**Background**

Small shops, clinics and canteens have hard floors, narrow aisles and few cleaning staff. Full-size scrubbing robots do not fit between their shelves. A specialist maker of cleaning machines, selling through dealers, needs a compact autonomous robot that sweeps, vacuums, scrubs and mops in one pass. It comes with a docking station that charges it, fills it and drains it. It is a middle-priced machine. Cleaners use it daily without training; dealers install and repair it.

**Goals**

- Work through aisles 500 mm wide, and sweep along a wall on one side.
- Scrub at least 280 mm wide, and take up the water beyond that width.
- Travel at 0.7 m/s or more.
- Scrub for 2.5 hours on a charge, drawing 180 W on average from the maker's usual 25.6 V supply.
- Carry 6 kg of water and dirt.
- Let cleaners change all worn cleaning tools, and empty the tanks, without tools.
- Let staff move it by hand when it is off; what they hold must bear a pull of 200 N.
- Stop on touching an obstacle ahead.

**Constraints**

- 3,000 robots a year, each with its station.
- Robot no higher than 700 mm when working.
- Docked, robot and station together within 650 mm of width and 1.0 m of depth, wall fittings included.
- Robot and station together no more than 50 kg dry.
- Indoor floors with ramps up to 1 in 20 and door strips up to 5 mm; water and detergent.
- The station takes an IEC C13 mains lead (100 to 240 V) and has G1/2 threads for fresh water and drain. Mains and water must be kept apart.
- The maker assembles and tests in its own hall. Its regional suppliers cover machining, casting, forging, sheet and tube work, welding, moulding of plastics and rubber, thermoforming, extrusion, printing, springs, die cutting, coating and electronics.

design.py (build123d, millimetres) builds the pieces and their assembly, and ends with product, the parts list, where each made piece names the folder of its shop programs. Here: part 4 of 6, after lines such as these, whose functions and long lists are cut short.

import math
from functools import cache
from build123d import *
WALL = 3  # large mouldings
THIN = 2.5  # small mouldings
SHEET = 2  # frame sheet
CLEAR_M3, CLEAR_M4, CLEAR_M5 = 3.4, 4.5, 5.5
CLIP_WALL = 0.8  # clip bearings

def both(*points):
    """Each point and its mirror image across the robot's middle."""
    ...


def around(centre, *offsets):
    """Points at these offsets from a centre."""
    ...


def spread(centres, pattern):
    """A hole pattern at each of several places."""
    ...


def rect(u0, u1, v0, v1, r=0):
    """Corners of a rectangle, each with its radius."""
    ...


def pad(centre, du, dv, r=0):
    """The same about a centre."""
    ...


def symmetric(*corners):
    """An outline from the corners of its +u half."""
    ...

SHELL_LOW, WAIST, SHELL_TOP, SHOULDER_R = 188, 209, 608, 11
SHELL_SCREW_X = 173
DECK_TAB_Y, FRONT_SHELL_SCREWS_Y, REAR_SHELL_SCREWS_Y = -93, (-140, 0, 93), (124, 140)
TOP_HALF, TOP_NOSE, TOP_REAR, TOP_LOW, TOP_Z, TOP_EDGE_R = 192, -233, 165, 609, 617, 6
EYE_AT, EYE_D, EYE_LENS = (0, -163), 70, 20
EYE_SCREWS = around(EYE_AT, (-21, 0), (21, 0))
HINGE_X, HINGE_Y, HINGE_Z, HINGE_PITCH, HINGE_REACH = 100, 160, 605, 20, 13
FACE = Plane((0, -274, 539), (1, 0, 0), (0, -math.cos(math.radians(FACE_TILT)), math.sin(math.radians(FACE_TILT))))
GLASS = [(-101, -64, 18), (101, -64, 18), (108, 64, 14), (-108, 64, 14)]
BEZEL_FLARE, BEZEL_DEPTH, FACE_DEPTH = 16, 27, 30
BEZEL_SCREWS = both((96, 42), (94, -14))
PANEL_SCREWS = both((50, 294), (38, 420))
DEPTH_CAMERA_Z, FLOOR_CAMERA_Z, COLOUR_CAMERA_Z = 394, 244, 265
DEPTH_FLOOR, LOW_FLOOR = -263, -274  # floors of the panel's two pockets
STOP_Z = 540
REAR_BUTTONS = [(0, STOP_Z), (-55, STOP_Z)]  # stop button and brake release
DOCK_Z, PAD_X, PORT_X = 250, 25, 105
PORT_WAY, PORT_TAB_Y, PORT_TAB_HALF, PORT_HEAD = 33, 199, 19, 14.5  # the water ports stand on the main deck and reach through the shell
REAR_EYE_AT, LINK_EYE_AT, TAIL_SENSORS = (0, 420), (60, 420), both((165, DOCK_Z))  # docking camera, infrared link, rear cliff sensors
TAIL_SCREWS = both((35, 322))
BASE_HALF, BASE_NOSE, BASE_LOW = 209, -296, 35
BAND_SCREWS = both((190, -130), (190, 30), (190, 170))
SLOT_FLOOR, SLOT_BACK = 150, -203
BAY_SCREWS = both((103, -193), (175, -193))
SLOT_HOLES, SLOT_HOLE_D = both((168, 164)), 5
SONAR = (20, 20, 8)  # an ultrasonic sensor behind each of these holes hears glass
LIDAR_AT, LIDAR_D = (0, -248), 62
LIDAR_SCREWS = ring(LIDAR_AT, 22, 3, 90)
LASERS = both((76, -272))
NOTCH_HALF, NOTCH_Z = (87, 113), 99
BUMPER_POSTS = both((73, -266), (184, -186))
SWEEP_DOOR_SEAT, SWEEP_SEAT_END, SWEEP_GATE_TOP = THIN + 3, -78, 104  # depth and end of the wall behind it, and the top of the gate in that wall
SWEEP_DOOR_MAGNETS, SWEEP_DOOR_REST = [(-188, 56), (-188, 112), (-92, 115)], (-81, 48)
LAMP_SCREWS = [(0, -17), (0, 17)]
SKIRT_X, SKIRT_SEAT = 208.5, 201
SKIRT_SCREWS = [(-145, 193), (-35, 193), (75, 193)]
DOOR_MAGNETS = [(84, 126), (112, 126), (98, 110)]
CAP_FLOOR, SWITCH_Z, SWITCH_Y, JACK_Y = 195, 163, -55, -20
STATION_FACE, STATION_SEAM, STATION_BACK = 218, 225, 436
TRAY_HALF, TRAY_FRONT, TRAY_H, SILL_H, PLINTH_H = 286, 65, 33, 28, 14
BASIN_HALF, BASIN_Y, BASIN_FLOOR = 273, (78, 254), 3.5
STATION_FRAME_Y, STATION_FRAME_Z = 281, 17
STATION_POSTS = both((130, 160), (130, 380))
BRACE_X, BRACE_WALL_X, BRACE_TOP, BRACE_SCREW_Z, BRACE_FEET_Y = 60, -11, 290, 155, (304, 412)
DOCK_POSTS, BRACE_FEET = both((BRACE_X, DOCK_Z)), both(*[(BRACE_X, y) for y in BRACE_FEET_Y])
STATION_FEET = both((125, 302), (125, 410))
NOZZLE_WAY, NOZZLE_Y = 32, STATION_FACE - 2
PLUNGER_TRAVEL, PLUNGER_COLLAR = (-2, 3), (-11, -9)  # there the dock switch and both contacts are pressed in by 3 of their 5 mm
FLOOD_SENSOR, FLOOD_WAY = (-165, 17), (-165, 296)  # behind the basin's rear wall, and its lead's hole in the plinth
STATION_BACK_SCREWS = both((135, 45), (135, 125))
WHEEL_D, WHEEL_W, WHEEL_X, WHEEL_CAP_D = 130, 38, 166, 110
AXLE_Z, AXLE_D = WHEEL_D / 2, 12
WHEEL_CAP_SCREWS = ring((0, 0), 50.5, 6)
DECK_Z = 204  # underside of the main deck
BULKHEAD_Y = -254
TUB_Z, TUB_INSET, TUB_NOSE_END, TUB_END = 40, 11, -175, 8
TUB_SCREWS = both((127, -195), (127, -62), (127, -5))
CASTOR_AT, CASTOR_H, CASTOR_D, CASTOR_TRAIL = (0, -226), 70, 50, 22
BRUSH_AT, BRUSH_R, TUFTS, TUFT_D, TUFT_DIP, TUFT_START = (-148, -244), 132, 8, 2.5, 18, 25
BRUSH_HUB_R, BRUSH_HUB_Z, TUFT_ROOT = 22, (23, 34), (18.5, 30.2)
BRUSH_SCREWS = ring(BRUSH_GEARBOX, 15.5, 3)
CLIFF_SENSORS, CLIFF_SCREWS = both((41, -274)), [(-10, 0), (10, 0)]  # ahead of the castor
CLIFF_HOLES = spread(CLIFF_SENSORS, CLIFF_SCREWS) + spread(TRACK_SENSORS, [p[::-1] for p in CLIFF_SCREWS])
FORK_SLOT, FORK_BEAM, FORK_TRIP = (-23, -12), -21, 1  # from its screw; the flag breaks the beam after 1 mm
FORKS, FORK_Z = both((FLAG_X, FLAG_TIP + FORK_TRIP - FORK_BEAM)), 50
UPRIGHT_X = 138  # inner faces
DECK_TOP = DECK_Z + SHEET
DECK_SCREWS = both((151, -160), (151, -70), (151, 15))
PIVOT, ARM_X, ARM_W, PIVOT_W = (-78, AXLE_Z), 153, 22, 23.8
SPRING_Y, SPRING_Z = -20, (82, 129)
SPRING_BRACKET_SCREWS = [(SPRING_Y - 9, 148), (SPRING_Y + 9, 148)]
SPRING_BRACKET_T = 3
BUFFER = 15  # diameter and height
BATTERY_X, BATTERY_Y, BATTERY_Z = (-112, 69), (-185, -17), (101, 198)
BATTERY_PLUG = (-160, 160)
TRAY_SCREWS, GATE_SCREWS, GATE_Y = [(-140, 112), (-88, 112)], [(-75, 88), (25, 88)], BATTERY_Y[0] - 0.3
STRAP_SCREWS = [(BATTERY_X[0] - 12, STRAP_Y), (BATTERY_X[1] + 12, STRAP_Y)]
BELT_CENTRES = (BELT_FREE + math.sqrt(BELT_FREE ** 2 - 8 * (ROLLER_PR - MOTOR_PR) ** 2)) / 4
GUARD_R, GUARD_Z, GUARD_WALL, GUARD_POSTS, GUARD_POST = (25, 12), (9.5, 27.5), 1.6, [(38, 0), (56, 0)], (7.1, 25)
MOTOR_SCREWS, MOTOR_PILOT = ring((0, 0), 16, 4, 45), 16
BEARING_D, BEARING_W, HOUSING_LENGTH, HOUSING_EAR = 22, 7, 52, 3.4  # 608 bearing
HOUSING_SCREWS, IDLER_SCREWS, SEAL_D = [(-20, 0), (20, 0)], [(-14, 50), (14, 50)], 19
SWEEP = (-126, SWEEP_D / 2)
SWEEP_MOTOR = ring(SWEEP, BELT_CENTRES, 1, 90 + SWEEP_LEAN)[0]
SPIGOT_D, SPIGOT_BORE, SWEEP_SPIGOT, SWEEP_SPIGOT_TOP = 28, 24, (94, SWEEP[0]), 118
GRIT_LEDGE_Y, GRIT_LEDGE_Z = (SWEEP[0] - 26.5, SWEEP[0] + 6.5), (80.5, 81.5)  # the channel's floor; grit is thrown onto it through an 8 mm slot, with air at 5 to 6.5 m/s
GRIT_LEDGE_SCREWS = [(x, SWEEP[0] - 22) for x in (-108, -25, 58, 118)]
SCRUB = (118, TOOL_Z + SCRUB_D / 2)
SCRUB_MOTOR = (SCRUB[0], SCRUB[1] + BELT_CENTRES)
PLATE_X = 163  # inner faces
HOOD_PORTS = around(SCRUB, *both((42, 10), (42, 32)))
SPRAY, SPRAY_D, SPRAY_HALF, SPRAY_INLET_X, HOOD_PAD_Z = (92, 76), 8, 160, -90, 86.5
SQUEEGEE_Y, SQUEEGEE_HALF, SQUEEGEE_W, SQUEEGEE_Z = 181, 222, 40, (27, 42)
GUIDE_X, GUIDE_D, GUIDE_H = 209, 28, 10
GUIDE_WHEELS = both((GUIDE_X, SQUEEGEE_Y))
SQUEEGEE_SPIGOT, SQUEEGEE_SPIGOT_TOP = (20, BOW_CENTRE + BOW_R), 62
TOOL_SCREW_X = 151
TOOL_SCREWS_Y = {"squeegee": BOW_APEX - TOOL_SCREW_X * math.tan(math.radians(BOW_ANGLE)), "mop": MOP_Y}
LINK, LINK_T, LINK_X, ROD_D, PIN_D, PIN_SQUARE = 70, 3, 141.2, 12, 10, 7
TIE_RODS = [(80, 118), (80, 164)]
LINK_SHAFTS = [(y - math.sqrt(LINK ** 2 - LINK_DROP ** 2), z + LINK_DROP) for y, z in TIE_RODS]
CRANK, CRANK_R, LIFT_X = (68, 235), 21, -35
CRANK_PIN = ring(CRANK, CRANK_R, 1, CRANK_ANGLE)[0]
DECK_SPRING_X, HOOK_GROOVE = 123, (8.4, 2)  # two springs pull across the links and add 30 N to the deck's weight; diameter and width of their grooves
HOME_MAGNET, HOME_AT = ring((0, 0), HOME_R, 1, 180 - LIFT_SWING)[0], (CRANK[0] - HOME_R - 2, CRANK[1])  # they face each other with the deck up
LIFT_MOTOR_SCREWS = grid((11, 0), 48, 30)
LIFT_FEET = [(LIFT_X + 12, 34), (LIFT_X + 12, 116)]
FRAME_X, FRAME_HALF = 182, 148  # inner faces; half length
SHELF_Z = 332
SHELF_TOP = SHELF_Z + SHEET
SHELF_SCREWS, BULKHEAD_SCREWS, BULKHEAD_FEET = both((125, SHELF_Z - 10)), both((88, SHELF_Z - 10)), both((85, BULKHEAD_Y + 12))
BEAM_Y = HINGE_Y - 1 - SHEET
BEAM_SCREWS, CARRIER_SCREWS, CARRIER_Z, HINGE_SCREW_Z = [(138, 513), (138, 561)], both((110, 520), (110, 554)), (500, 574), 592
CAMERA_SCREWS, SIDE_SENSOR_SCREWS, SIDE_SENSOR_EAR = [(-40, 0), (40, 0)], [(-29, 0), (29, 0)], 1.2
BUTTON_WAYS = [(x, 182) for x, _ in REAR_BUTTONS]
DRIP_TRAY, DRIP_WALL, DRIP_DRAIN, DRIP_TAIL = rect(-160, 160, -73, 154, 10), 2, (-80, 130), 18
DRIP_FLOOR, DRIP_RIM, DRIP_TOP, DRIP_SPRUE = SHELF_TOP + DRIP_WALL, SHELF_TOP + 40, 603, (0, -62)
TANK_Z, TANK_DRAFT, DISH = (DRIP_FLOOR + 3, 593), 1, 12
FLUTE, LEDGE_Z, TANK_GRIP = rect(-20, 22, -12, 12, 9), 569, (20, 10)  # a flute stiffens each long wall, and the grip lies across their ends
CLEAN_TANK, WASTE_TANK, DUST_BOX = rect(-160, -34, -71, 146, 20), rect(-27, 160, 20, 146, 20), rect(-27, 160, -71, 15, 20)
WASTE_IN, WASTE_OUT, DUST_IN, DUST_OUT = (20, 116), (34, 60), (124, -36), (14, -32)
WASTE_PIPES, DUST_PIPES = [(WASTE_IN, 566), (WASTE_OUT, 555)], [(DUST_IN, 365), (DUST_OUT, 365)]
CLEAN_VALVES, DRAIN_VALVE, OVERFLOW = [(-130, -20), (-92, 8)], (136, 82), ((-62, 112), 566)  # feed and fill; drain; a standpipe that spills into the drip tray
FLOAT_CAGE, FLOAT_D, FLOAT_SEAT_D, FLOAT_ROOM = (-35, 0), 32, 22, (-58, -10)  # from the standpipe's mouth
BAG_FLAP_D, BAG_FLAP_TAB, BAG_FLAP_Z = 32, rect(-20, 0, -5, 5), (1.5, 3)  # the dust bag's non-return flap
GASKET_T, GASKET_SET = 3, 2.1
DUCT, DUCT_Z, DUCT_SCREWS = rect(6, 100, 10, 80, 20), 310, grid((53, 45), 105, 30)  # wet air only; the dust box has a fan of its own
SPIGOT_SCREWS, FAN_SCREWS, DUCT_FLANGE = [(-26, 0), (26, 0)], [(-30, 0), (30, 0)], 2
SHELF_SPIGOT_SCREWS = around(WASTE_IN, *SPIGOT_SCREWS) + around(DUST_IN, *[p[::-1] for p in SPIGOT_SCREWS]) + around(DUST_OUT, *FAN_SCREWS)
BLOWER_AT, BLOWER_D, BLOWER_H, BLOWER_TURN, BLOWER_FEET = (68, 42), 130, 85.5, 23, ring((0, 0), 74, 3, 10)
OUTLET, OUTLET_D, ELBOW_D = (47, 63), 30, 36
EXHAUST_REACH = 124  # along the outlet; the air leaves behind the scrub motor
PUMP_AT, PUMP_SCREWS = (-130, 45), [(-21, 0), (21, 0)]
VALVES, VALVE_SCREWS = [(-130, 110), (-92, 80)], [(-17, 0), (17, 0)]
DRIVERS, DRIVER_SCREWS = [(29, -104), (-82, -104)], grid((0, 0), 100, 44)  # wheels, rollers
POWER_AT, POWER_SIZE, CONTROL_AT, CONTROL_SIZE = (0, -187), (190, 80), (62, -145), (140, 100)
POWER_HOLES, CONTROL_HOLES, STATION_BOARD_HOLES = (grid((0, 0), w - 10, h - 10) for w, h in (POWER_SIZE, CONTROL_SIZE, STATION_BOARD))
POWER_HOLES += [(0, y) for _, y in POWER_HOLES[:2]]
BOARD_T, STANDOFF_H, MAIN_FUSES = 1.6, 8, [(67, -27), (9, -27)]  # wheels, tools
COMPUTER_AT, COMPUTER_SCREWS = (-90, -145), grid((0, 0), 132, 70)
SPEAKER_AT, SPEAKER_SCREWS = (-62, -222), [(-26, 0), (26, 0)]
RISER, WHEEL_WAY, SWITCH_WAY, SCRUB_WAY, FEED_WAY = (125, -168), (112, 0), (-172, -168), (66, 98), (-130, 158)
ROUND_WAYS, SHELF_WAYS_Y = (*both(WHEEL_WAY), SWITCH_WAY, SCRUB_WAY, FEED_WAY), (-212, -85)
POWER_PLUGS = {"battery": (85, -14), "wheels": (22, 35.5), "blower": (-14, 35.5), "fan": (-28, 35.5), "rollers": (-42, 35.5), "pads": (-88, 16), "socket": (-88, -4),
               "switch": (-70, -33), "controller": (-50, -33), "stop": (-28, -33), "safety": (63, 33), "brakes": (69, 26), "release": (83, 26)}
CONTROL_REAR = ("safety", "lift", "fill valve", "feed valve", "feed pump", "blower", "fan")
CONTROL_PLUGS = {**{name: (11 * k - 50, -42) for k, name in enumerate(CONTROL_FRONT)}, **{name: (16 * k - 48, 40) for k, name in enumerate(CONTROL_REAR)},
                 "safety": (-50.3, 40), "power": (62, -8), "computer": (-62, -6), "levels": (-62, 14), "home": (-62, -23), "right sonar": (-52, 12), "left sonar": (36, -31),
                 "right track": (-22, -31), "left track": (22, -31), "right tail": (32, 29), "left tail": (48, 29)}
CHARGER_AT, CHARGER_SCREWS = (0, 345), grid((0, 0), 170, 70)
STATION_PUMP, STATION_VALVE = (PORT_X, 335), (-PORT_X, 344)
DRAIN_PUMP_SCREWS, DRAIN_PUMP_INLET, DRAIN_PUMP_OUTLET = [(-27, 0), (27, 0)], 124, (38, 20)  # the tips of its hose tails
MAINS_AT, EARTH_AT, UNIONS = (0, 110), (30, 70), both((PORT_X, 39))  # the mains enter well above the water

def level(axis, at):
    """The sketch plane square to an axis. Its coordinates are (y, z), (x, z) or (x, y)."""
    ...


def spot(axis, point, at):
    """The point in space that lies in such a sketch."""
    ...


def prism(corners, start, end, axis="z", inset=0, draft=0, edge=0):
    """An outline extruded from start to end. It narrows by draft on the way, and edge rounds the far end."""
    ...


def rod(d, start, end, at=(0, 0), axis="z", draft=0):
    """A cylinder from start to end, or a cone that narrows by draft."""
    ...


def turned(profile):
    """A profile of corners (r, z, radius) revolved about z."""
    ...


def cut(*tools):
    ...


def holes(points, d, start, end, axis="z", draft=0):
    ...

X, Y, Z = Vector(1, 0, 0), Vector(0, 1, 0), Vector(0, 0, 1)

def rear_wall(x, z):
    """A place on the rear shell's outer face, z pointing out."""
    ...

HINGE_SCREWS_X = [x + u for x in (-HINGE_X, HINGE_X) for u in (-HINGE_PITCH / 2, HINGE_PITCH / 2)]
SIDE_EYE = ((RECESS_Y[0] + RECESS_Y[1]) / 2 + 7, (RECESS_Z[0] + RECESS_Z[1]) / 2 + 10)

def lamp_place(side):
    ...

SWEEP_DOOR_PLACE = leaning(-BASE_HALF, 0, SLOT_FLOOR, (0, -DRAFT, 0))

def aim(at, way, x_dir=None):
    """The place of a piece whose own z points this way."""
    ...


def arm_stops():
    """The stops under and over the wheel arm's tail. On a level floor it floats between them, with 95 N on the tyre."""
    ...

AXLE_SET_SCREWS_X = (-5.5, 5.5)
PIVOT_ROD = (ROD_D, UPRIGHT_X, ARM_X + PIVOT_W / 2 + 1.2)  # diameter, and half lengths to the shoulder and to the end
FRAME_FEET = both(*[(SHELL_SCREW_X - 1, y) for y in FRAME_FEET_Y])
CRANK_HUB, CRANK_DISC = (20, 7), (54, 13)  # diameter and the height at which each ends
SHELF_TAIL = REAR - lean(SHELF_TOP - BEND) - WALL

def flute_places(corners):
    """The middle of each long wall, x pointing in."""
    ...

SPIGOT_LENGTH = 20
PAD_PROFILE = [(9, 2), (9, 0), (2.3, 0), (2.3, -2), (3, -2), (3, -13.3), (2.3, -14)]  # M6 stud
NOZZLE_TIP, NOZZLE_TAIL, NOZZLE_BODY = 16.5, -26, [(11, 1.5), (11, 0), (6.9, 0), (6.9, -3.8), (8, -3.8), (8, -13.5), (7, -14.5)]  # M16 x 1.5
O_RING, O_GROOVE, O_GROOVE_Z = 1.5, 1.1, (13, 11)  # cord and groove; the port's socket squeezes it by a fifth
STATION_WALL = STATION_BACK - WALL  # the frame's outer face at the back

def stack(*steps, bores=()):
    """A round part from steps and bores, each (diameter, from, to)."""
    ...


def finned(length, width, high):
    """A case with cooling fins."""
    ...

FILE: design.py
def make_blower():
    r = BLOWER_D / 2
    with BuildPart() as blower:
        add(turned([(0, 0), (42, 0), (42, 44), (r, 48, 4), (r, BLOWER_H - 6, 6), (36, BLOWER_H), (19, BLOWER_H), (19, 60), (0, 60)]))
        add([Rot(0, 0, math.degrees(math.atan2(y, x))) * prism(rect(30, 82, -8, 8, 6), 0, 4) for x, y in BLOWER_FEET])
        holes(BLOWER_FEET, CLEAR_M4, 0, 4)
        add(Rot(0, 0, BLOWER_TURN) * rod(OUTLET_D, 10, 78, OUTLET, "y"))
        cut(Rot(0, 0, BLOWER_TURN) * rod(OUTLET_D - 4, 30, 78, OUTLET, "y"))
    return blower.part


def make_exhaust_elbow():
    """Leads the blower's damp air out through the main deck."""
    x, y, start, z = OUTLET[0], EXHAUST_REACH, 60, DECK_TOP + BUFFER + OUTLET[1]
    with BuildPart() as elbow:
        with BuildLine(level("x", x)):
            FilletPolyline((start, z), (y, z), (y, DECK_Z - 8), radius=40)
        with BuildSketch(Plane((x, start, z), z_dir=Y)):
            Circle(ELBOW_D / 2)
            Circle(OUTLET_D / 2 - 0.5, mode=Mode.SUBTRACT)
        sweep()
    return elbow.part


def make_lidar():
    r = LIDAR_D / 2
    with BuildPart() as lidar:
        add(turned([(0, 0), (r, 0), (r, 14), (r - 1.5, 14), (r - 1.5, 16), (r - 0.5, 16), (r - 1, 34, 3), (0, 34)]))
        holes([(x - LIDAR_AT[0], y - LIDAR_AT[1]) for x, y in LIDAR_SCREWS], 3, 0, 6)
    return lidar.part


def make_line_laser():
    with BuildPart() as laser:
        add(prism([(-8, 0), (8, 0), (8, 38, 2), (-1, 38, 2), (-8, 12, 4)], -7, 7, "x"))
        cut(rod(3, 0, 6, (0, -3)), rod(7, -9, -2, (0, 26), "y"))
    return laser.part


def camera(floor, *more):
    """A camera that looks along z through the bulkhead, whose back is z = 0."""
    nose = BULKHEAD_Y + SHEET - floor - 3.6
    with BuildPart() as unit:
        add([prism(pad((0, 0), 92, 16, 4), -4, 0), prism(pad((0, 0), 60, 22, 3), -16, min(nose, 8)), prism(pad((0, 0), 50, 14, 3), 0, nose), *more])
        holes(CAMERA_SCREWS, CLEAR_M4, -4, 0)
        holes([(-15, 0), (0, 0), (15, 0)], 6, nose - 0.5, nose)
    return unit.part

def make_floor_camera():
    up = COLOUR_CAMERA_Z - FLOOR_CAMERA_Z
    return camera(LOW_FLOOR, prism(rect(-12, 12, 0, up + 8, 3), -14, 7), rod(12, 0, 35.5, (0, up)), rod(7, 0, 36.3, (0, up)))


def make_top_camera():
    with BuildPart() as unit:
        add([prism(pad((0, 0), 50, 22, 4), -2, 0), rod(EYE_LENS, 0, 9 + THIN + 0.3), prism(pad((0, 0), 26, 20, 2), -10, 0)])
        holes([(x - EYE_AT[0], 0) for x, _ in EYE_SCREWS], 3.2, -2, 0)
    return unit.part


def make_display():
    with BuildPart() as display:
        add([prism(GLASS, -2, 0), prism(pad((0, 0), 168, 102, 2), -9, -2), prism(pad((0, 10), 90, 40, 2), -16, -9)])
    return display.part


def make_cliff_sensor():
    with BuildPart() as sensor:
        add([prism(pad((0, 0), 28, 14, 2), 0, 10), rod(8, -WALL, 0)])
        holes(CLIFF_SCREWS, 3, 0, 5)
    return sensor.part


def make_side_sensor():
    """Its ears lie on the side frame, z = 0, and its face stands just behind the shell's recess."""
    with BuildPart() as sensor:
        add([prism(pad((0, 0), 48, 50, 4), 0, 3.5), prism(pad((0, 0), 70, 14, 4), 0, SIDE_SENSOR_EAR), prism(pad((0, 0), 40, 42, 4), -14, 0)])
        holes(SIDE_SENSOR_SCREWS, CLEAR_M4, 0, SIDE_SENSOR_EAR)
    return sensor.part


def panel_eye(d, length):
    """A threaded sensor with a low head and its window."""
    return stack((d, -length, 0), (d + 5, 0, 3), bores=[(d / 2, 2.5, 3)])


def make_fork_sensor():
    mouth, throat = FORK_SLOT
    with BuildPart() as sensor:
        add([prism(rect(-6, 6, mouth, -6), 0, 6), prism(rect(-4, 4, -8, 4, 2), 0, 3)])
        cut(prism(rect(-2, 2, mouth - 1, throat), 0, 6), rod(3.2, 0, 3), rod(1, -2.5, 2.5, (FORK_BEAM, 3), "x"))
    return sensor.part


def make_sonar():
    wide, high, deep = SONAR
    with BuildPart() as sensor:
        add(prism(pad((0, 0), wide, high, 2), 0, deep))
        cut(rod(SLOT_HOLE_D, 0, 4, draft=25))
    return sensor.part


def plunger_case(d, tail):
    """The M12 body of the dock switch or of a contact. The spring behind the plunger is not drawn."""
    floor, roof = (z + travel for z, travel in zip(PLUNGER_COLLAR, PLUNGER_TRAVEL))
    return stack((16, 0, 1.5), (12, -20, 0), (tail, -28, -20), bores=[(d + 0.1, roof, 1.5), (d + 1.4, floor, roof)])


def plunger(d, tip):
    return stack((d, PLUNGER_COLLAR[1], tip), (d + 1.2, *PLUNGER_COLLAR))


def make_hinge_foot():
    """The torque hinge's fixed leaf and pin, about its axis x."""
    with BuildPart() as leaf:
        add([prism(rect(-1, 1, -18, -4.5), -16, 16, "x"), prism(rect(-1, 1, -5, 0), -7, 7, "x"), rod(8, -7, 7, axis="x"), rod(4, -16, 16, axis="x")])
        holes([(u, HINGE_SCREW_Z - HINGE_Z) for u in (-HINGE_PITCH / 2, HINGE_PITCH / 2)], CLEAR_M4, -1, 1, "y")
    return leaf.part


def make_hinge_leaf():
    with BuildPart() as leaf:
        add([prism(rect(-16, 16, -19, 0), -1, 1), rod(7.6, -16, 16, axis="x")])
        cut(rod(9, -7.1, 7.1, axis="x"), rod(4, -16, 16, axis="x"))
        holes([(u, -HINGE_REACH) for u in (-HINGE_PITCH / 2, HINGE_PITCH / 2)], 3.2, -1, 1)
    return leaf.part


def grommet(way, wall=1.5):
    """Lines a cable way in a sheet that lies on z = 0."""
    hole = pad((0, 0), *way)
    with BuildPart() as rubber:
        add([prism(hole, -1.5, 0, inset=-2), prism(hole, 0, SHEET), prism(hole, SHEET, SHEET + 1.5, inset=-2)])
        cut(prism(hole, -2, 4, inset=wall))
    return rubber.part


def clip_bearing(d, sheet):
    """A slit bush with a flange at z = 0 and a lip behind the sheet."""
    seat = d + 2 * CLIP_WALL
    with BuildPart() as bush:
        add([rod(d + 5, -0.6, 0), rod(seat, 0, sheet), rod(seat + 0.8, sheet, sheet + 0.6)])
        cut(rod(d + 0.1, -1, sheet + 1), prism(rect(-0.8, 0.8, 0, d), -1, sheet + 1))
    return bush.part


def hose_clip(bore, d, wide):
    """An ear clip, drawn with the hose wall under it as one ring."""
    with BuildPart() as clip:
        add([rod(d, -2 - wide, -2), prism(rect(-2, 2, 0, d / 2 + 2.5, 1), -2 - wide, -2)])
        cut(rod(bore, -2 - wide, -2))
    return clip.part


def dock_port(bore, tail, spigot):
    """Its cone catches a nozzle that comes up to 7 mm off centre."""
    socket = spigot / 2 + 0.1
    return turned([(socket + 5.5, PORT_HEAD), (15, PORT_HEAD), (15, 0), (11, 0), (11, -14), (tail / 2, -14), (tail / 2, -26), (bore / 2, -26), (bore / 2, -4), (socket, -4), (socket, PORT_HEAD - 5.5)])


def o_ring(spigot):
    return Solid.make_torus(spigot / 2 - O_GROOVE + O_RING / 2, O_RING / 2)


def water_union(bore, tail, length):
    return stack((21, -SHEET, 22), (28, -7, -SHEET), (tail, -length, -7), bores=[(14, 0, 22), (bore, -length, 0)])


def make_inlet_boot():
    """It is stretched 6 % over the inlet's body."""
    with BuildPart() as boot:
        add(prism(pad((0, 0), 31, 23.4, 3), -6, -34, edge=2))
        cut(prism(pad((0, 0), 25.6, 18.4), -6, -32), prism(pad((0, 0), 19, 9, 2), -32, -34))
    return boot.part


def make_ring_terminal():
    with BuildPart() as terminal:
        add([rod(8, 0, 0.8), prism(rect(-9, 0, -2, 2), 0, 0.8), rod(4, -14, -8, (0, 2), "x")])
        cut(rod(4.3, 0, 0.8))
    return terminal.part


def make_rocker_switch():
    with BuildPart() as switch:
        add([prism(pad((0, 0), 21, 15), 0, 2), prism(pad((0, 0), 19, 12.7), -11, 0), prism([(-8.3, 2), (8.3, 2), (8.3, 5), (-8.3, 3)], -5, 5, "y")])
        add([prism(pad((x, 0), 0.8, 4.8), -17.1, -11) for x in (-3.5, 3.5)])
    return switch.part


def make_mains_inlet():
    with BuildPart() as inlet:
        add([prism(pad((0, 0), 31, 24, 2), 0, 3), prism(pad((0, 0), 27.2, 19.6), -18, 0), prism(pad((0, 0), 8, 20.8), -5, -SHEET)])
        cut(prism(symmetric((12, -8), (12, 3), (7, 8)), -13, 3))
        add([prism(pad(p, 2, 4), -26, -1) for p in ((-7, -2), (0, 2), (7, -2))])
    return inlet.part


def make_charger():
    with BuildPart() as charger:
        add(Pos(0, 0, -1) * finned(200, 100, 56))
        holes(CHARGER_SCREWS, 4, 0, 8)
    return charger.part


def make_dust_bag():
    room = rect(-41, 24, -25, 40, 16)
    with BuildPart() as bag:
        add([prism(room, 0, 190, edge=14), rod(40, -10, 0)])
        cut(prism(room, 1.5, 188.5, inset=1.5, edge=12.5), rod(28.8, -10, 0), rod(26, 0, 2))
    return bag.part


def make_bag_flap():
    """Lies in the bag over the collar's mouth, fast by its tab. The fan's air lifts it, and it falls shut under the dirt."""
    with BuildPart() as flap:
        add([rod(BAG_FLAP_D, *BAG_FLAP_Z), prism(BAG_FLAP_TAB, *BAG_FLAP_Z)])
    return flap.part


# ================================================================ where the copies stand
SIDES = {"right": -1, "left": 1}
NORMAL = {"x": X, "y": Y, "z": Z}


def on(points, axis, at, way=1):
    """Places on a sketch plane; each piece's z points along the axis, or against it."""
    return [aim(spot(axis, p, at), NORMAL[axis] * way) for p in points]


def outward(points, x, way=1):
    """Places on both sides of the robot, right first; z points out and y up."""
    return [aim((s * x, *p), X * s * way, Y * s * way) for s in (-1, 1) for p in points]


def within(places, points, z, turn=Rot()):
    """Places in a pattern on each of these places."""
    return [place * Pos(*p, z) * turn for place in places for p in points]


def toward(x, start, end):
    """A place on the axis through start, its z along x and its own x toward end."""
    return aim((x, *start), X, Vector(0, *end) - Vector(0, *start))


FLIP, MIDDLE = Rot(180, 0, 0), [(0, 0)]
WHEELS = outward([(0, AXLE_Z)], WHEEL_X)
LAMPS = [lamp_place(s) for s in (-1, 1)]
CASTOR = Pos(*CASTOR_AT, CASTOR_H)
BRUSH = Pos(*BRUSH_AT)
ROLLERS = {"sweep": (UPRIGHT_X, SWEEP, SWEEP_MOTOR), "scrub": (PLATE_X, SCRUB, SCRUB_MOTOR)}
DRIVE_END = {name: outward([at], x)[1] for name, (x, at, _) in ROLLERS.items()}
IDLER_END = {name: outward([at], x + SHEET)[0] for name, (x, at, _) in ROLLERS.items()}
BELTS = {name: toward(*roller) for name, roller in ROLLERS.items()}
MOTOR_END = {name: belt * Pos(BELT_CENTRES) for name, belt in BELTS.items()}
ROLLER_ENDS = {f"{name} {end}": places[name] for name in ROLLERS for end, places in (("drive", DRIVE_END), ("idler", IDLER_END))}
CRANK_PLACE = toward(LIFT_X + 3, CRANK, CRANK_PIN)
LIFT_LINK_X = LIFT_X + 3 + CRANK_DISC[1] + 0.5
LEVELS = dict(zip(("lower", "upper"), zip(LINK_SHAFTS, TIE_RODS)))
DECK_SPRINGS = [toward(x, LINK_SHAFTS[0], TIE_RODS[1]) * Rot(0, 90, 0) for x in (-DECK_SPRING_X, DECK_SPRING_X)]
CAMERAS = on([(0, DEPTH_CAMERA_Z), (0, FLOOR_CAMERA_Z)], "y", BULKHEAD_Y + SHEET, -1)
PADS, PORTS = [rear_wall(*p) for p in both((PAD_X, DOCK_Z))], on(both((PORT_X, DOCK_Z)), "y", PORT_TAB_Y)
SIDE_SENSOR = outward([SIDE_EYE], FRAME_X + SHEET)[0]
CONTACTS, NOZZLES = (on(both((x, DOCK_Z)), "y", y, -1) for x, y in ((PAD_X, STATION_FACE), (PORT_X, NOZZLE_Y)))
DOCK_SWITCH, STATION_EYE, DOCK_TARGET = on([(0, DOCK_Z), LINK_EYE_AT, REAR_EYE_AT], "y", STATION_FACE, -1)
STATION_CONTROL = on([CHARGER_AT], "y", STATION_FRAME_Y + SHEET - STANDOFF_H, -1)[0]
WATER_UNION, DRAIN_UNION, MAINS = on([*UNIONS, MAINS_AT], "y", STATION_WALL)
HINGES = [Pos(x, HINGE_Y, HINGE_Z) for x in (-HINGE_X, HINGE_X)]
POWER, CONTROL = Pos(*POWER_AT, DECK_Z + STANDOFF_H), Pos(*CONTROL_AT, SHELF_Z + STANDOFF_H)
STATION_FLOOR = STATION_FRAME_Z + SHEET
OUTSIDE = UPRIGHT_X + SHEET
GUIDE_TOP = SQUEEGEE_Z[1] + GUIDE_H + 0.4
LID_Z = TANK_Z[1] + GASKET_SET
FOOT, TAIL_GRIP = 4, WALL + 0.15  # the feet of bought units; the leaning rear wall
SEATS, DRAIN_SEAT = on(CLEAN_VALVES, "z", DRIP_FLOOR), Pos(*DRAIN_VALVE, DRIP_FLOOR)
GRIPS = [flute_places(corners)[0] * Pos(0, 0, LEDGE_Z) for corners in (CLEAN_TANK, WASTE_TANK, DUST_BOX)]
DRAIN_PUMP_TAILS = [Pos(*STATION_PUMP, STATION_FLOOR) * tail for tail in (Pos(0, 0, DRAIN_PUMP_INLET), aim((0, *DRAIN_PUMP_OUTLET), Y))]
SPIGOTS = [aim((*WASTE_IN, SHELF_Z), -Z), aim((*DUST_IN, SHELF_Z), -Z, Y)]
SPRAY_INLET = Pos(SPRAY_INLET_X, SPRAY[0], HOOD_PAD_Z)
FEED_PUMP, SOLENOIDS = Pos(*PUMP_AT, DECK_TOP), on(VALVES, "z", DECK_TOP) + on([STATION_VALVE], "z", STATION_FLOOR)
FLOAT, FILTER = Pos(*WASTE_OUT, WASTE_PIPES[1][1]), Pos(*DUST_OUT, DUST_PIPES[1][1])
FLOAT_BALL = FLOAT * Pos(*FLOAT_CAGE, FLOAT_ROOM[0] + FLOAT_D / 2)
EARTH = on([EARTH_AT], "y", STATION_WALL - SHEET, -1)[0]
SLOT_LEAN = 1 / (DECK_Z - SLOT_FLOOR)
SONARS = [aim((x, SLOT_BACK + THIN + (z + THIN - SLOT_FLOOR) * SLOT_LEAN, z), Y - Z * SLOT_LEAN) for x, z in SLOT_HOLES]
FLOOD = aim((FLOOD_SENSOR[0], BASIN_Y[1] + WALL - (TRAY_H + 1 - FLOOD_SENSOR[1]) * math.tan(math.radians(2)), FLOOD_SENSOR[1]), Y.rotate(Axis.X, -2)) * Rot(0, 0, 90)

# Pieces that are used in many spots: their places, by what they fasten or belong to.
PLACES = {
    "Screw M3x6": {
        "brush motor": on(around(BRUSH_AT, *BRUSH_SCREWS), "z", TUB_Z, -1),
        "brush hub": on([BRUSH_AT], "z", BRUSH_HUB_Z[0] - 0.8, -1),
        "cliff sensors": on(CLIFF_HOLES, "z", TUB_Z, -1),
        "lidar": on(LIDAR_SCREWS, "z", SLOT_FLOOR - THIN, -1),
        "lasers": on([(x, y - 3) for x, y in LASERS], "z", NOTCH_Z - THIN, -1),
        "power board": within([POWER], POWER_HOLES, BOARD_T),
        "controller board": within([CONTROL], CONTROL_HOLES, BOARD_T),
        "station board": within([STATION_CONTROL], STATION_BOARD_HOLES, BOARD_T),
        **{f"{side} wheel cap": within([wheel], WHEEL_CAP_SCREWS, WHEEL_W + 2) for side, wheel in zip(SIDES, WHEELS)}},
    "Screw M4x6": {
        "battery tray": outward(TRAY_SCREWS, OUTSIDE),
        "battery strap": on(STRAP_SCREWS, "z", BATTERY_Z[0] + SHEET),
        "battery gate": on(GATE_SCREWS, "y", GATE_Y - SHEET, -1),
        "lift bracket": on(LIFT_FEET, "z", DECK_TOP + SHEET),
        "side frames": on(FRAME_FEET, "z", DECK_TOP + SHEET),
        "shelf": outward(SHELF_SCREWS, FRAME_X + SHEET),
        "side sensor": within([SIDE_SENSOR], SIDE_SENSOR_SCREWS, SIDE_SENSOR_EAR),
        "braces": on(BRACE_FEET, "z", STATION_FLOOR + SHEET) + on(both((BRACE_X, BRACE_SCREW_Z)), "y", STATION_FRAME_Y + 2 * SHEET),
        "handle carrier": on(CARRIER_SCREWS, "y", BEAM_Y + 2 * SHEET),
        "hinge feet": on([(x, HINGE_SCREW_Z) for x in HINGE_SCREWS_X], "y", HINGE_Y + 1),
        "bulkhead feet": on(BULKHEAD_FEET, "z", DECK_TOP + SHEET),
        "bulkhead": on(BULKHEAD_SCREWS, "y", BULKHEAD_Y, -1),
        "duct": on(DUCT_SCREWS + SHELF_SPIGOT_SCREWS, "z", SHELF_Z - DUCT_FLANGE, -1)},
    "Screw M4x8": {
        **{f"{end} housing": within([place], HOUSING_SCREWS, SHEET + HOUSING_EAR) for end, place in ROLLER_ENDS.items()},
        **{f"{name} motor": within([place], MOTOR_SCREWS, SHEET) for name, place in MOTOR_END.items()},
        **{f"{name} guard": within([place], GUARD_POSTS, GUARD_Z[1]) for name, place in BELTS.items()},
        "spring brackets": outward(SPRING_BRACKET_SCREWS, OUTSIDE + SPRING_BRACKET_T),
        "lift motor": on(around(CRANK, *LIFT_MOTOR_SCREWS), "x", LIFT_X + SHEET),
        "blower": on(around(BLOWER_AT, *BLOWER_FEET), "z", DECK_TOP + BUFFER + FOOT),
        "deck units": on(around(PUMP_AT, *PUMP_SCREWS) + spread(VALVES, VALVE_SCREWS) + spread(DRIVERS, DRIVER_SCREWS), "z", DECK_TOP + FOOT),
        "shelf units": on(around(COMPUTER_AT, *COMPUTER_SCREWS) + around(SPEAKER_AT, *SPEAKER_SCREWS), "z", SHELF_TOP + FOOT),
        "cameras": within(CAMERAS, CAMERA_SCREWS, -FOOT, FLIP),
        "skirts": outward(SKIRT_SCREWS, SKIRT_SEAT + THIN),
        "band": on(BAND_SCREWS, "z", WAIST),
        "front shell": on(both(*[(SHELL_SCREW_X, y) for y in FRONT_SHELL_SCREWS_Y]), "z", SHELL_TOP),
        "rear shell": on(both(*[(SHELL_SCREW_X, y) for y in REAR_SHELL_SCREWS_Y]), "z", SHELL_TOP),
        "rear wall": on(TAIL_SCREWS, "y", SHELF_TAIL + TAIL_GRIP),
        "station units": on(around(STATION_PUMP, *DRAIN_PUMP_SCREWS) + around(STATION_VALVE, *VALVE_SCREWS), "z", STATION_FLOOR + FOOT),
        "charger": on(around(CHARGER_AT, *CHARGER_SCREWS), "y", STATION_FRAME_Y, -1),
        "station posts": on(STATION_POSTS, "y", STATION_FRAME_Y + SHEET),
        "station front": on(STATION_POSTS + DOCK_POSTS, "y", STATION_FACE, -1),
        "station cabinet": on(STATION_BACK_SCREWS, "y", STATION_BACK)},
    "Screw M4x10": {
        **{f"{side} hood": on(HOOD_PORTS, "x", s * (PLATE_X + SHEET), s) for side, s in SIDES.items()},
        "dock posts": on(DOCK_POSTS, "y", STATION_FRAME_Y + 2 * SHEET),
        "top deck": on(both((SHELL_SCREW_X, DECK_TAB_Y)), "z", SHELL_TOP + THIN)},
    "Washer M5": {
        "pivot": outward([PIVOT], PIVOT_ROD[-1]),
        **{f"{side} {name} link": on([shaft], "x", s * (LINK_X + LINK_T), s) for side, s in SIDES.items() for name, (shaft, _) in LEVELS.items()}},
    "Screw M5x8": {"tub": on(TUB_SCREWS, "z", TUB_Z, -1), "main deck": on(DECK_SCREWS, "z", DECK_TOP), "rear beam": outward(BEAM_SCREWS, FRAME_X + 2 * SHEET)},
    "Arm stop": {"arm stops": outward(arm_stops(), OUTSIDE)},
    "Screw M5x20": {"stop screws": outward(arm_stops(), OUTSIDE + BUFFER)},
    "Screw M5x10": {
        "pivot": outward([PIVOT], PIVOT_ROD[-1] + 1.2),
        **{f"{side} {name} link": on([shaft], "x", s * (LINK_X + LINK_T + 1.2), s) for side, s in SIDES.items() for name, (shaft, _) in LEVELS.items()},
        **{f"{side} tie rods": on(TIE_RODS, "x", s * (PLATE_X + SHEET), s) for side, s in SIDES.items()}},
    "Washer M3": {"brush washer": on([BRUSH_AT], "z", BRUSH_HUB_Z[0], -1)},
    "Bumper washer": {"bumper": on(BUMPER_POSTS, "z", BASE_LOW - 0.3, -1)},
    "Washer M4": {"guide wheels": on(GUIDE_WHEELS, "z", GUIDE_TOP)},
    "Large tapping screw": {
        "bumper": on(BUMPER_POSTS, "z", BASE_LOW - 1.3, -1),
        "guide wheels": on(GUIDE_WHEELS, "z", GUIDE_TOP + 1),
        "lidar bay": on(BAY_SCREWS, "z", DECK_TOP),
        "sensor panel": on(PANEL_SCREWS, "y", BULKHEAD_Y + SHEET),
        "bezel": within([FACE.location], BEZEL_SCREWS, -FACE_DEPTH - SHEET, FLIP),
        "station frame": on(STATION_FEET, "z", STATION_FLOOR)},
    "Small tapping screw": {
        "fork sensors": on(FORKS, "z", FORK_Z + 3),
        "grit ledge": on(GRIT_LEDGE_SCREWS, "z", GRIT_LEDGE_Z[0], -1),
        **{f"{side} lamp": within([lamp], LAMP_SCREWS, -11 - BOARD_T, FLIP) for side, lamp in zip(SIDES, LAMPS)},
        "top camera": on(EYE_SCREWS, "z", TOP_Z - THIN - 11, -1),
        "hinge leaves": on([(x, HINGE_Y - HINGE_REACH) for x in HINGE_SCREWS_X], "z", HINGE_Z - 1, -1)},
    "Thumb screw": {
        **{f"{name} idler plate": within([place], IDLER_SCREWS, SHEET) for name, place in IDLER_END.items()},
        **{name: on(both((TOOL_SCREW_X, y)), "z", SQUEEGEE_Z[1] + SHEET) for name, y in TOOL_SCREWS_Y.items()}},
    "Insert": {f"{name} inserts": on(both((TOOL_SCREW_X, y)), "z", SQUEEGEE_Z[1]) for name, y in TOOL_SCREWS_Y.items()},
    "Axle set screw": {f"{side} axle": on([(s * ARM_X + u, 0) for u in AXLE_SET_SCREWS_X], "z", AXLE_Z - AXLE_D / 2 - 5.5, -1) for side, s in SIDES.items()},
    "Bush": {
        **{f"{side} arm bushes": [on([PIVOT], "x", s * ARM_X + w * PIVOT_W / 2, w)[0] for w in (-1, 1)] for side, s in SIDES.items()},
        **{f"{side} upright bushes": on(LINK_SHAFTS, "x", s * OUTSIDE, s) for side, s in SIDES.items()},
        **{f"{side} {name} bush": on([tie], "x", s * LINK_X, -s) for side, s in SIDES.items() for name, (_, tie) in LEVELS.items()}},
    "Magnet": {
        **{f"{side} {cover} magnets": on(DOOR_MAGNETS, "x", s * (SKIRT_X - THIN - deep), s) for side, s in SIDES.items() for cover, deep in (("skirt", 6), ("door", 3))},
        **{f"sweep {cover} magnets": [SWEEP_DOOR_PLACE * place for place in on(SWEEP_DOOR_MAGNETS, "x", SWEEP_DOOR_SEAT - 3 * way, way)] for cover, way in (("seat", -1), ("door", 1))},
        "home magnet": within([CRANK_PLACE], [HOME_MAGNET], CRANK_HUB[1])},
    "Buffer": {
        **{f"{side} spring seat": on([(s * ARM_X, SPRING_Y)], "z", SPRING_Z[1], -1) for side, s in SIDES.items()},
        "blower mounts": on(around(BLOWER_AT, *BLOWER_FEET), "z", DECK_TOP)},
    "Standoff": {"Main deck-1": on(around(POWER_AT, *POWER_HOLES), "z", DECK_Z), "Tank shelf-1": on(around(CONTROL_AT, *CONTROL_HOLES), "z", SHELF_Z),
                 "Station frame-1": on(around(CHARGER_AT, *STATION_BOARD_HOLES), "y", STATION_FRAME_Y + SHEET, -1)},
    "Guard post": {plate: within([place], GUARD_POSTS, 0) for plate, place in zip(("Left upright-1", "Left deck plate-1"), BELTS.values())},
    "Washer M6": {"pad washers": within(PADS, MIDDLE, -WALL, FLIP)},
    "Nut M6": {"pad nuts": within(PADS, MIDDLE, -WALL - 1.6, FLIP)},
    "Nut M12": {"station nuts": within([*CONTACTS, DOCK_SWITCH, STATION_EYE], MIDDLE, -WALL, FLIP), "seat nuts": on(CLEAN_VALVES, "z", SHELF_Z, -1),
                "link nut": within([rear_wall(*LINK_EYE_AT)], MIDDLE, -WALL, FLIP)},
    "Nut M16": {"nozzle nuts": within(NOZZLES, MIDDLE, -6.5, FLIP)},
    "Nut M20": {"seat nuts": on([DRAIN_VALVE], "z", SHELF_Z, -1)},
    "Ring nut": {"ring nuts": within([rear_wall(*p) for p in (*REAR_BUTTONS, REAR_EYE_AT, *TAIL_SENSORS)], MIDDLE, -WALL, FLIP), "port nuts": within(PORTS, MIDDLE, -SHEET, FLIP)},
}

# No sheet is tapped. For each use: the thickness that the screws clamp, and the sheet with their self-clinching nuts, or the right and the left one.
UPRIGHTS, FRAMES = ("Right upright-1", "Left upright-1"), ("Side frame-1", "Side frame-2")
BEARING_PLATES = ("Left upright-1", "Idler plate-1", "Left deck plate-1", "Idler plate-2")
CLINCHED = {
    "tub": (WALL, *UPRIGHTS), "main deck": (SHEET, *UPRIGHTS), "stop screws": (BUFFER, *UPRIGHTS), "spring brackets": (SPRING_BRACKET_T, *UPRIGHTS),
    **{f"{end} housing": (HOUSING_EAR, plate) for end, plate in zip(ROLLER_ENDS, BEARING_PLATES)},
    "sweep idler plate": (SHEET, "Right upright-1"), "scrub idler plate": (SHEET, "Right deck plate-1"),
    **{f"{side} spring seat": (SPRING_BRACKET_T - SHEET, f"Spring bracket-{k}") for k, side in enumerate(SIDES, 1)},
    **dict.fromkeys(("battery tray", "battery strap", "battery gate"), (SHEET, "Battery tray-1")),
    **dict.fromkeys(("lift bracket", "side frames", "bulkhead feet"), (SHEET, "Main deck-1")),
    "deck units": (FOOT, "Main deck-1"), "blower mounts": (0, "Main deck-1"), "skirts": (THIN, "Main deck-1"), "band": (WALL, "Main deck-1"),
    **dict.fromkeys(("shelf", "bulkhead"), (SHEET, "Tank shelf-1")),
    "duct": (DUCT_FLANGE, "Tank shelf-1"), "shelf units": (FOOT, "Tank shelf-1"), "rear wall": (TAIL_GRIP, "Tank shelf-1"),
    **dict.fromkeys(("handle carrier", "hinge feet"), (SHEET, "Rear beam-1")), "rear beam": (2 * SHEET, "Rear beam-1"), "cameras": (FOOT, "Bulkhead-1"),
    "front shell": (WALL, *FRAMES), "rear shell": (WALL, *FRAMES), "top deck": (WALL + THIN, *FRAMES), "side sensor": (SIDE_SENSOR_EAR, *FRAMES),
    "station units": (FOOT, "Station frame-1"), "braces": (SHEET, "Station frame-1"), "station cabinet": (WALL, "Station frame-1")}


def clinch_nuts(*screws):
    """The nuts' places behind these screws, by sheet."""
    nuts = {}
    for use, places in [entry for piece in screws for entry in PLACES[piece].items() if entry[0] in CLINCHED]:
        grip, *sheets = CLINCHED[use]
        for place in places:
            nuts.setdefault(sheets[-1 if place.position.X > 0 else 0], []).append(place * Pos(0, 0, -grip - SHEET) * FLIP)
    return nuts


def tails(piece, places, z):
    """The tip of the hose tail on each copy of a fitting, z pointing into the hose."""
    return {f"{piece}-{k}": within([place], MIDDLE, z, FLIP if z < 0 else Rot()) for k, place in enumerate(places, 1)}


def unit_tails(piece, places, reach):
    """The same for both ends of pumps or valves."""
    return {f"{piece}-{k}": [place * aim((0, s * reach, 16), Y * s) for s in (-1, 1)] for k, place in enumerate(places, 1)}


PLACES |= {
    "Clinch nut M4": clinch_nuts("Screw M4x6", "Screw M4x8", "Screw M4x10", "Thumb screw", "Buffer"),
    "Clinch nut M5": clinch_nuts("Screw M5x8", "Screw M5x20"),
    "Hose clip": {**unit_tails("Pump", [FEED_PUMP], 30), **unit_tails("Solenoid valve", SOLENOIDS, 22), **tails("Hose barb", [SPRAY_INLET], 15),
                  **tails("Water port", SEATS, -26), **tails("Dock port", PORTS[:1], -26), **tails("Dock nozzle", NOZZLES[:1], NOZZLE_TAIL), **tails("Water union", [WATER_UNION], -18)},
    "Drain clip": {**tails("Drain seat", [DRAIN_SEAT], -28), **tails("Drain port", PORTS[1:], -26), **tails("Drain nozzle", NOZZLES[1:], NOZZLE_TAIL), "Drain pump-1": DRAIN_PUMP_TAILS,
                   **tails("Drain union", [DRAIN_UNION], -20), **tails("Drip tray", [Pos(*DRIP_DRAIN, SHELF_TOP)], -DRIP_TAIL)},
    "Suction clip": {**tails("Hose spigot", SPIGOTS, SPIGOT_LENGTH), **tails("Chassis tub", [Pos(*SWEEP_SPIGOT)], SWEEP_SPIGOT_TOP)},
    "Hose cuff": tails("Squeegee carrier", [Pos(*SQUEEGEE_SPIGOT)], SQUEEGEE_SPIGOT_TOP)}


def each(piece, places):
    """Copies of a piece at these places, or at all the places listed under its name."""
    if isinstance(places, str):
        places = [place for group in PLACES[places].values() for place in group]
    return [place * piece for place in places]

def listed(use):
    """Name and place of each copy with this use."""
    for piece, uses in PLACES.items():
        places = [(name, place) for name, group in uses.items() for place in group]
        yield from ((f"{piece}-{k}", place) for k, (name, place) in enumerate(places, 1) if name == use)


def used(*uses):
    return [name for use in uses for name, _ in listed(use)]


def numbered(piece, *numbers):
    return [f"{piece}-{k}" for k in numbers]


def put(copies, way=None, travel=60):
    """A step of the assembly. way is where the copies come from, or a list of moves from their place outward."""
    step = {"put": [copies] if isinstance(copies, str) else copies}
    if isinstance(way, list):
        return {**step, "path": [list(move) for move in way]}
    return step if way is None else {**step, "from": [round(v, 4) for v in way], "travel": travel}


def fit(*uses, travel=16):
    """The steps that put in the listed copies, each along its own axis."""
    steps = {}
    for use in uses:
        for name, place in listed(use):
            steps.setdefault((use, name.rpartition("-")[0], tuple(round(v, 4) for v in place.z_axis.direction)), []).append(name)
    return [put(names, way, travel) for (_, _, way), names in steps.items()]


def nutted(sheet):
    """The steps that press its nuts and standoffs into a sheet."""
    return [put(sheet), *fit(sheet, travel=4)]


def group(name, way, travel, *steps):
    """Pieces that are put together aside and then fitted as one."""
    return [{"group": name, "steps": list(steps)}, put("@" + name, way, travel)]


# ================================================================ leads and hoses
def lead(d, *route, finish="black rubber"):
    """A lead along straight runs with bends of over three diameters. A name in the route is the body that carries what follows."""
    body, corners = "chassis", []
    for item in route:
        if isinstance(item, str):
            body = item
        else:
            corners.append((body, Vector(item)))
    ways = [(q - p).normalized() for (_, p), (_, q) in zip(corners, corners[1:])]
    through = [(*corners[0], ways[0])]
    for (body, p), come, go in zip(corners[1:], ways, ways[1:]):
        leg = 3.1 * d * math.tan(math.radians(come.get_angle(go)) / 2)
        through += [(body, p - come * leg, come), (body, p + go * leg, go)]
    return {"d": d, "finish": finish, "through": [[body, list(p), list(way)] for body, p, way in [*through, (*corners[-1], ways[-1])]]}


def over(z, start, *via):
    """A route that goes plumb to height z, runs level, and ends plumb at its last point."""
    return [start, *[(*tuple(p)[:2], z) for p in (start, *via)], via[-1]]


def power_plug(name, dy=0):
    return (POWER * Pos(*POWER_PLUGS[name], BOARD_T)).position + Y * dy


def control_plug(name):
    return (CONTROL * Pos(*CONTROL_PLUGS[name], BOARD_T)).position


def driver_plug(k, u, edge):
    return DRIVERS[k][0] + u, DRIVERS[k][1] + 33 * edge, DECK_TOP + 17


def computer_plug(u, edge):
    return COMPUTER_AT[0] + u, COMPUTER_AT[1] + 45 * edge, SHELF_TOP + 24


def to_controller(name, z):
    """From height z up through a slot of the shelf and over into a plug."""
    plug = control_plug(name)
    return over(plug.Z + 30, (plug.X, SHELF_WAYS_Y[name in CONTROL_REAR], z), plug)


def riser(side, lane, z, top):
    """Up from height z in front of the battery tray and through the main deck."""
    x, back = side * (RISER[0] - 7 + lane % 4 * 4.5), lane // 4 * 5
    return [(x, -196 + back, z), (x, -196 + back, 142), (x, RISER[1] - 10 + back, 180), (x, RISER[1] - 10 + back, top)]


def from_nose(name, side, lane, *start):
    top = 292 + 4 * lane
    return lead(2.6, *start, "chassis", *riser(side, lane, start[-1][2], top), *to_controller(name, top))


def barb(at, dy, floor=DECK_TOP):
    return at[0], at[1] + dy, floor + 16


def power_leads():
    pads = [(pad * Pos(0, 0, PAD_PROFILE[-1][1])).position for pad in PADS]
    way_x, way_y = SWITCH_WAY
    return [
        lead(9, (BATTERY_X[1] + 12, *BATTERY_PLUG), *over(268, (RISER[0], *BATTERY_PLUG), power_plug("battery")), finish="red rubber"),
        lead(6.5, *over(250, power_plug("wheels"), driver_plug(0, 35, -1)), finish="red rubber"),
        lead(6.5, *over(250, power_plug("rollers"), driver_plug(1, -2, -1)), finish="red rubber"),
        lead(5, power_plug("blower"), power_plug("blower") + Z * 44, (BLOWER_AT[0] - 10, BLOWER_AT[1] - 41, 258), finish="red rubber"),
        lead(4, power_plug("fan"), power_plug("fan") + Z * 66, (DUST_OUT[0] - 8, DUST_OUT[1] - 21.5, 280), finish="red rubber"),
        lead(4, power_plug("safety"), power_plug("safety") + Z * 54, *to_controller("safety", 268)),
        lead(5, power_plug("controller"), power_plug("controller") + Z * 72, *to_controller("power", 286), finish="red rubber"),
        *[lead(3, pad, pad - Y * 20, (x, 160, 282), *over(282, (x, -100, 282), power_plug("pads", dy))[1:], finish=f"{colour} rubber")
          for pad, x, dy, colour in zip(pads, (-42, -37), (2.5, -2.5), ("red", "black"))],
        lead(4, (17 - CAP_FLOOR, SWITCH_Y, SWITCH_Z), (-163, SWITCH_Y, SWITCH_Z), *over(256, (way_x - 2, way_y - 2, SWITCH_Z), power_plug("switch"))),
        lead(4, (13 - CAP_FLOOR, JACK_Y, SWITCH_Z), (-155, JACK_Y, SWITCH_Z), *over(262, (way_x + 2, way_y + 2, SWITCH_Z), power_plug("socket"))),
        *[lead(4, *over(z, (*way, STOP_Z - 11), (x, 120), (x, -110), power_plug(name)), finish="yellow rubber")
          for name, way, x, z in zip(("stop", "release"), BUTTON_WAYS, (-30, -24), (292, 298))],
        *[lead(2.6, *over(256, driver_plug(0, s * 24, 1), power_plug("brakes", s * 1.3))) for s in SIDES.values()],
        *[lead(5.5, f"{side} arm", (s * (ARM_X - ARM_W / 2), 0, AXLE_Z), (s * WHEEL_WAY[0], 0, AXLE_Z), "chassis",
               *over(246, (s * WHEEL_WAY[0], 0, 0), driver_plug(0, s * 30, 1))[1:]) for side, s in SIDES.items()],
        lead(4.5, (UPRIGHT_X - 62, -191, 98), *riser(-1, 6, 98, 250), *over(250, (0, 0, 0), driver_plug(1, -25, -1))[2:]),
        lead(5.5, "wet deck", (PLATE_X - 76, *SCRUB_MOTOR), (44, *SCRUB_MOTOR), "chassis", *over(245, (*SCRUB_WAY, 192), (12, 84), (-4, -10), driver_plug(1, 28, 1)))]
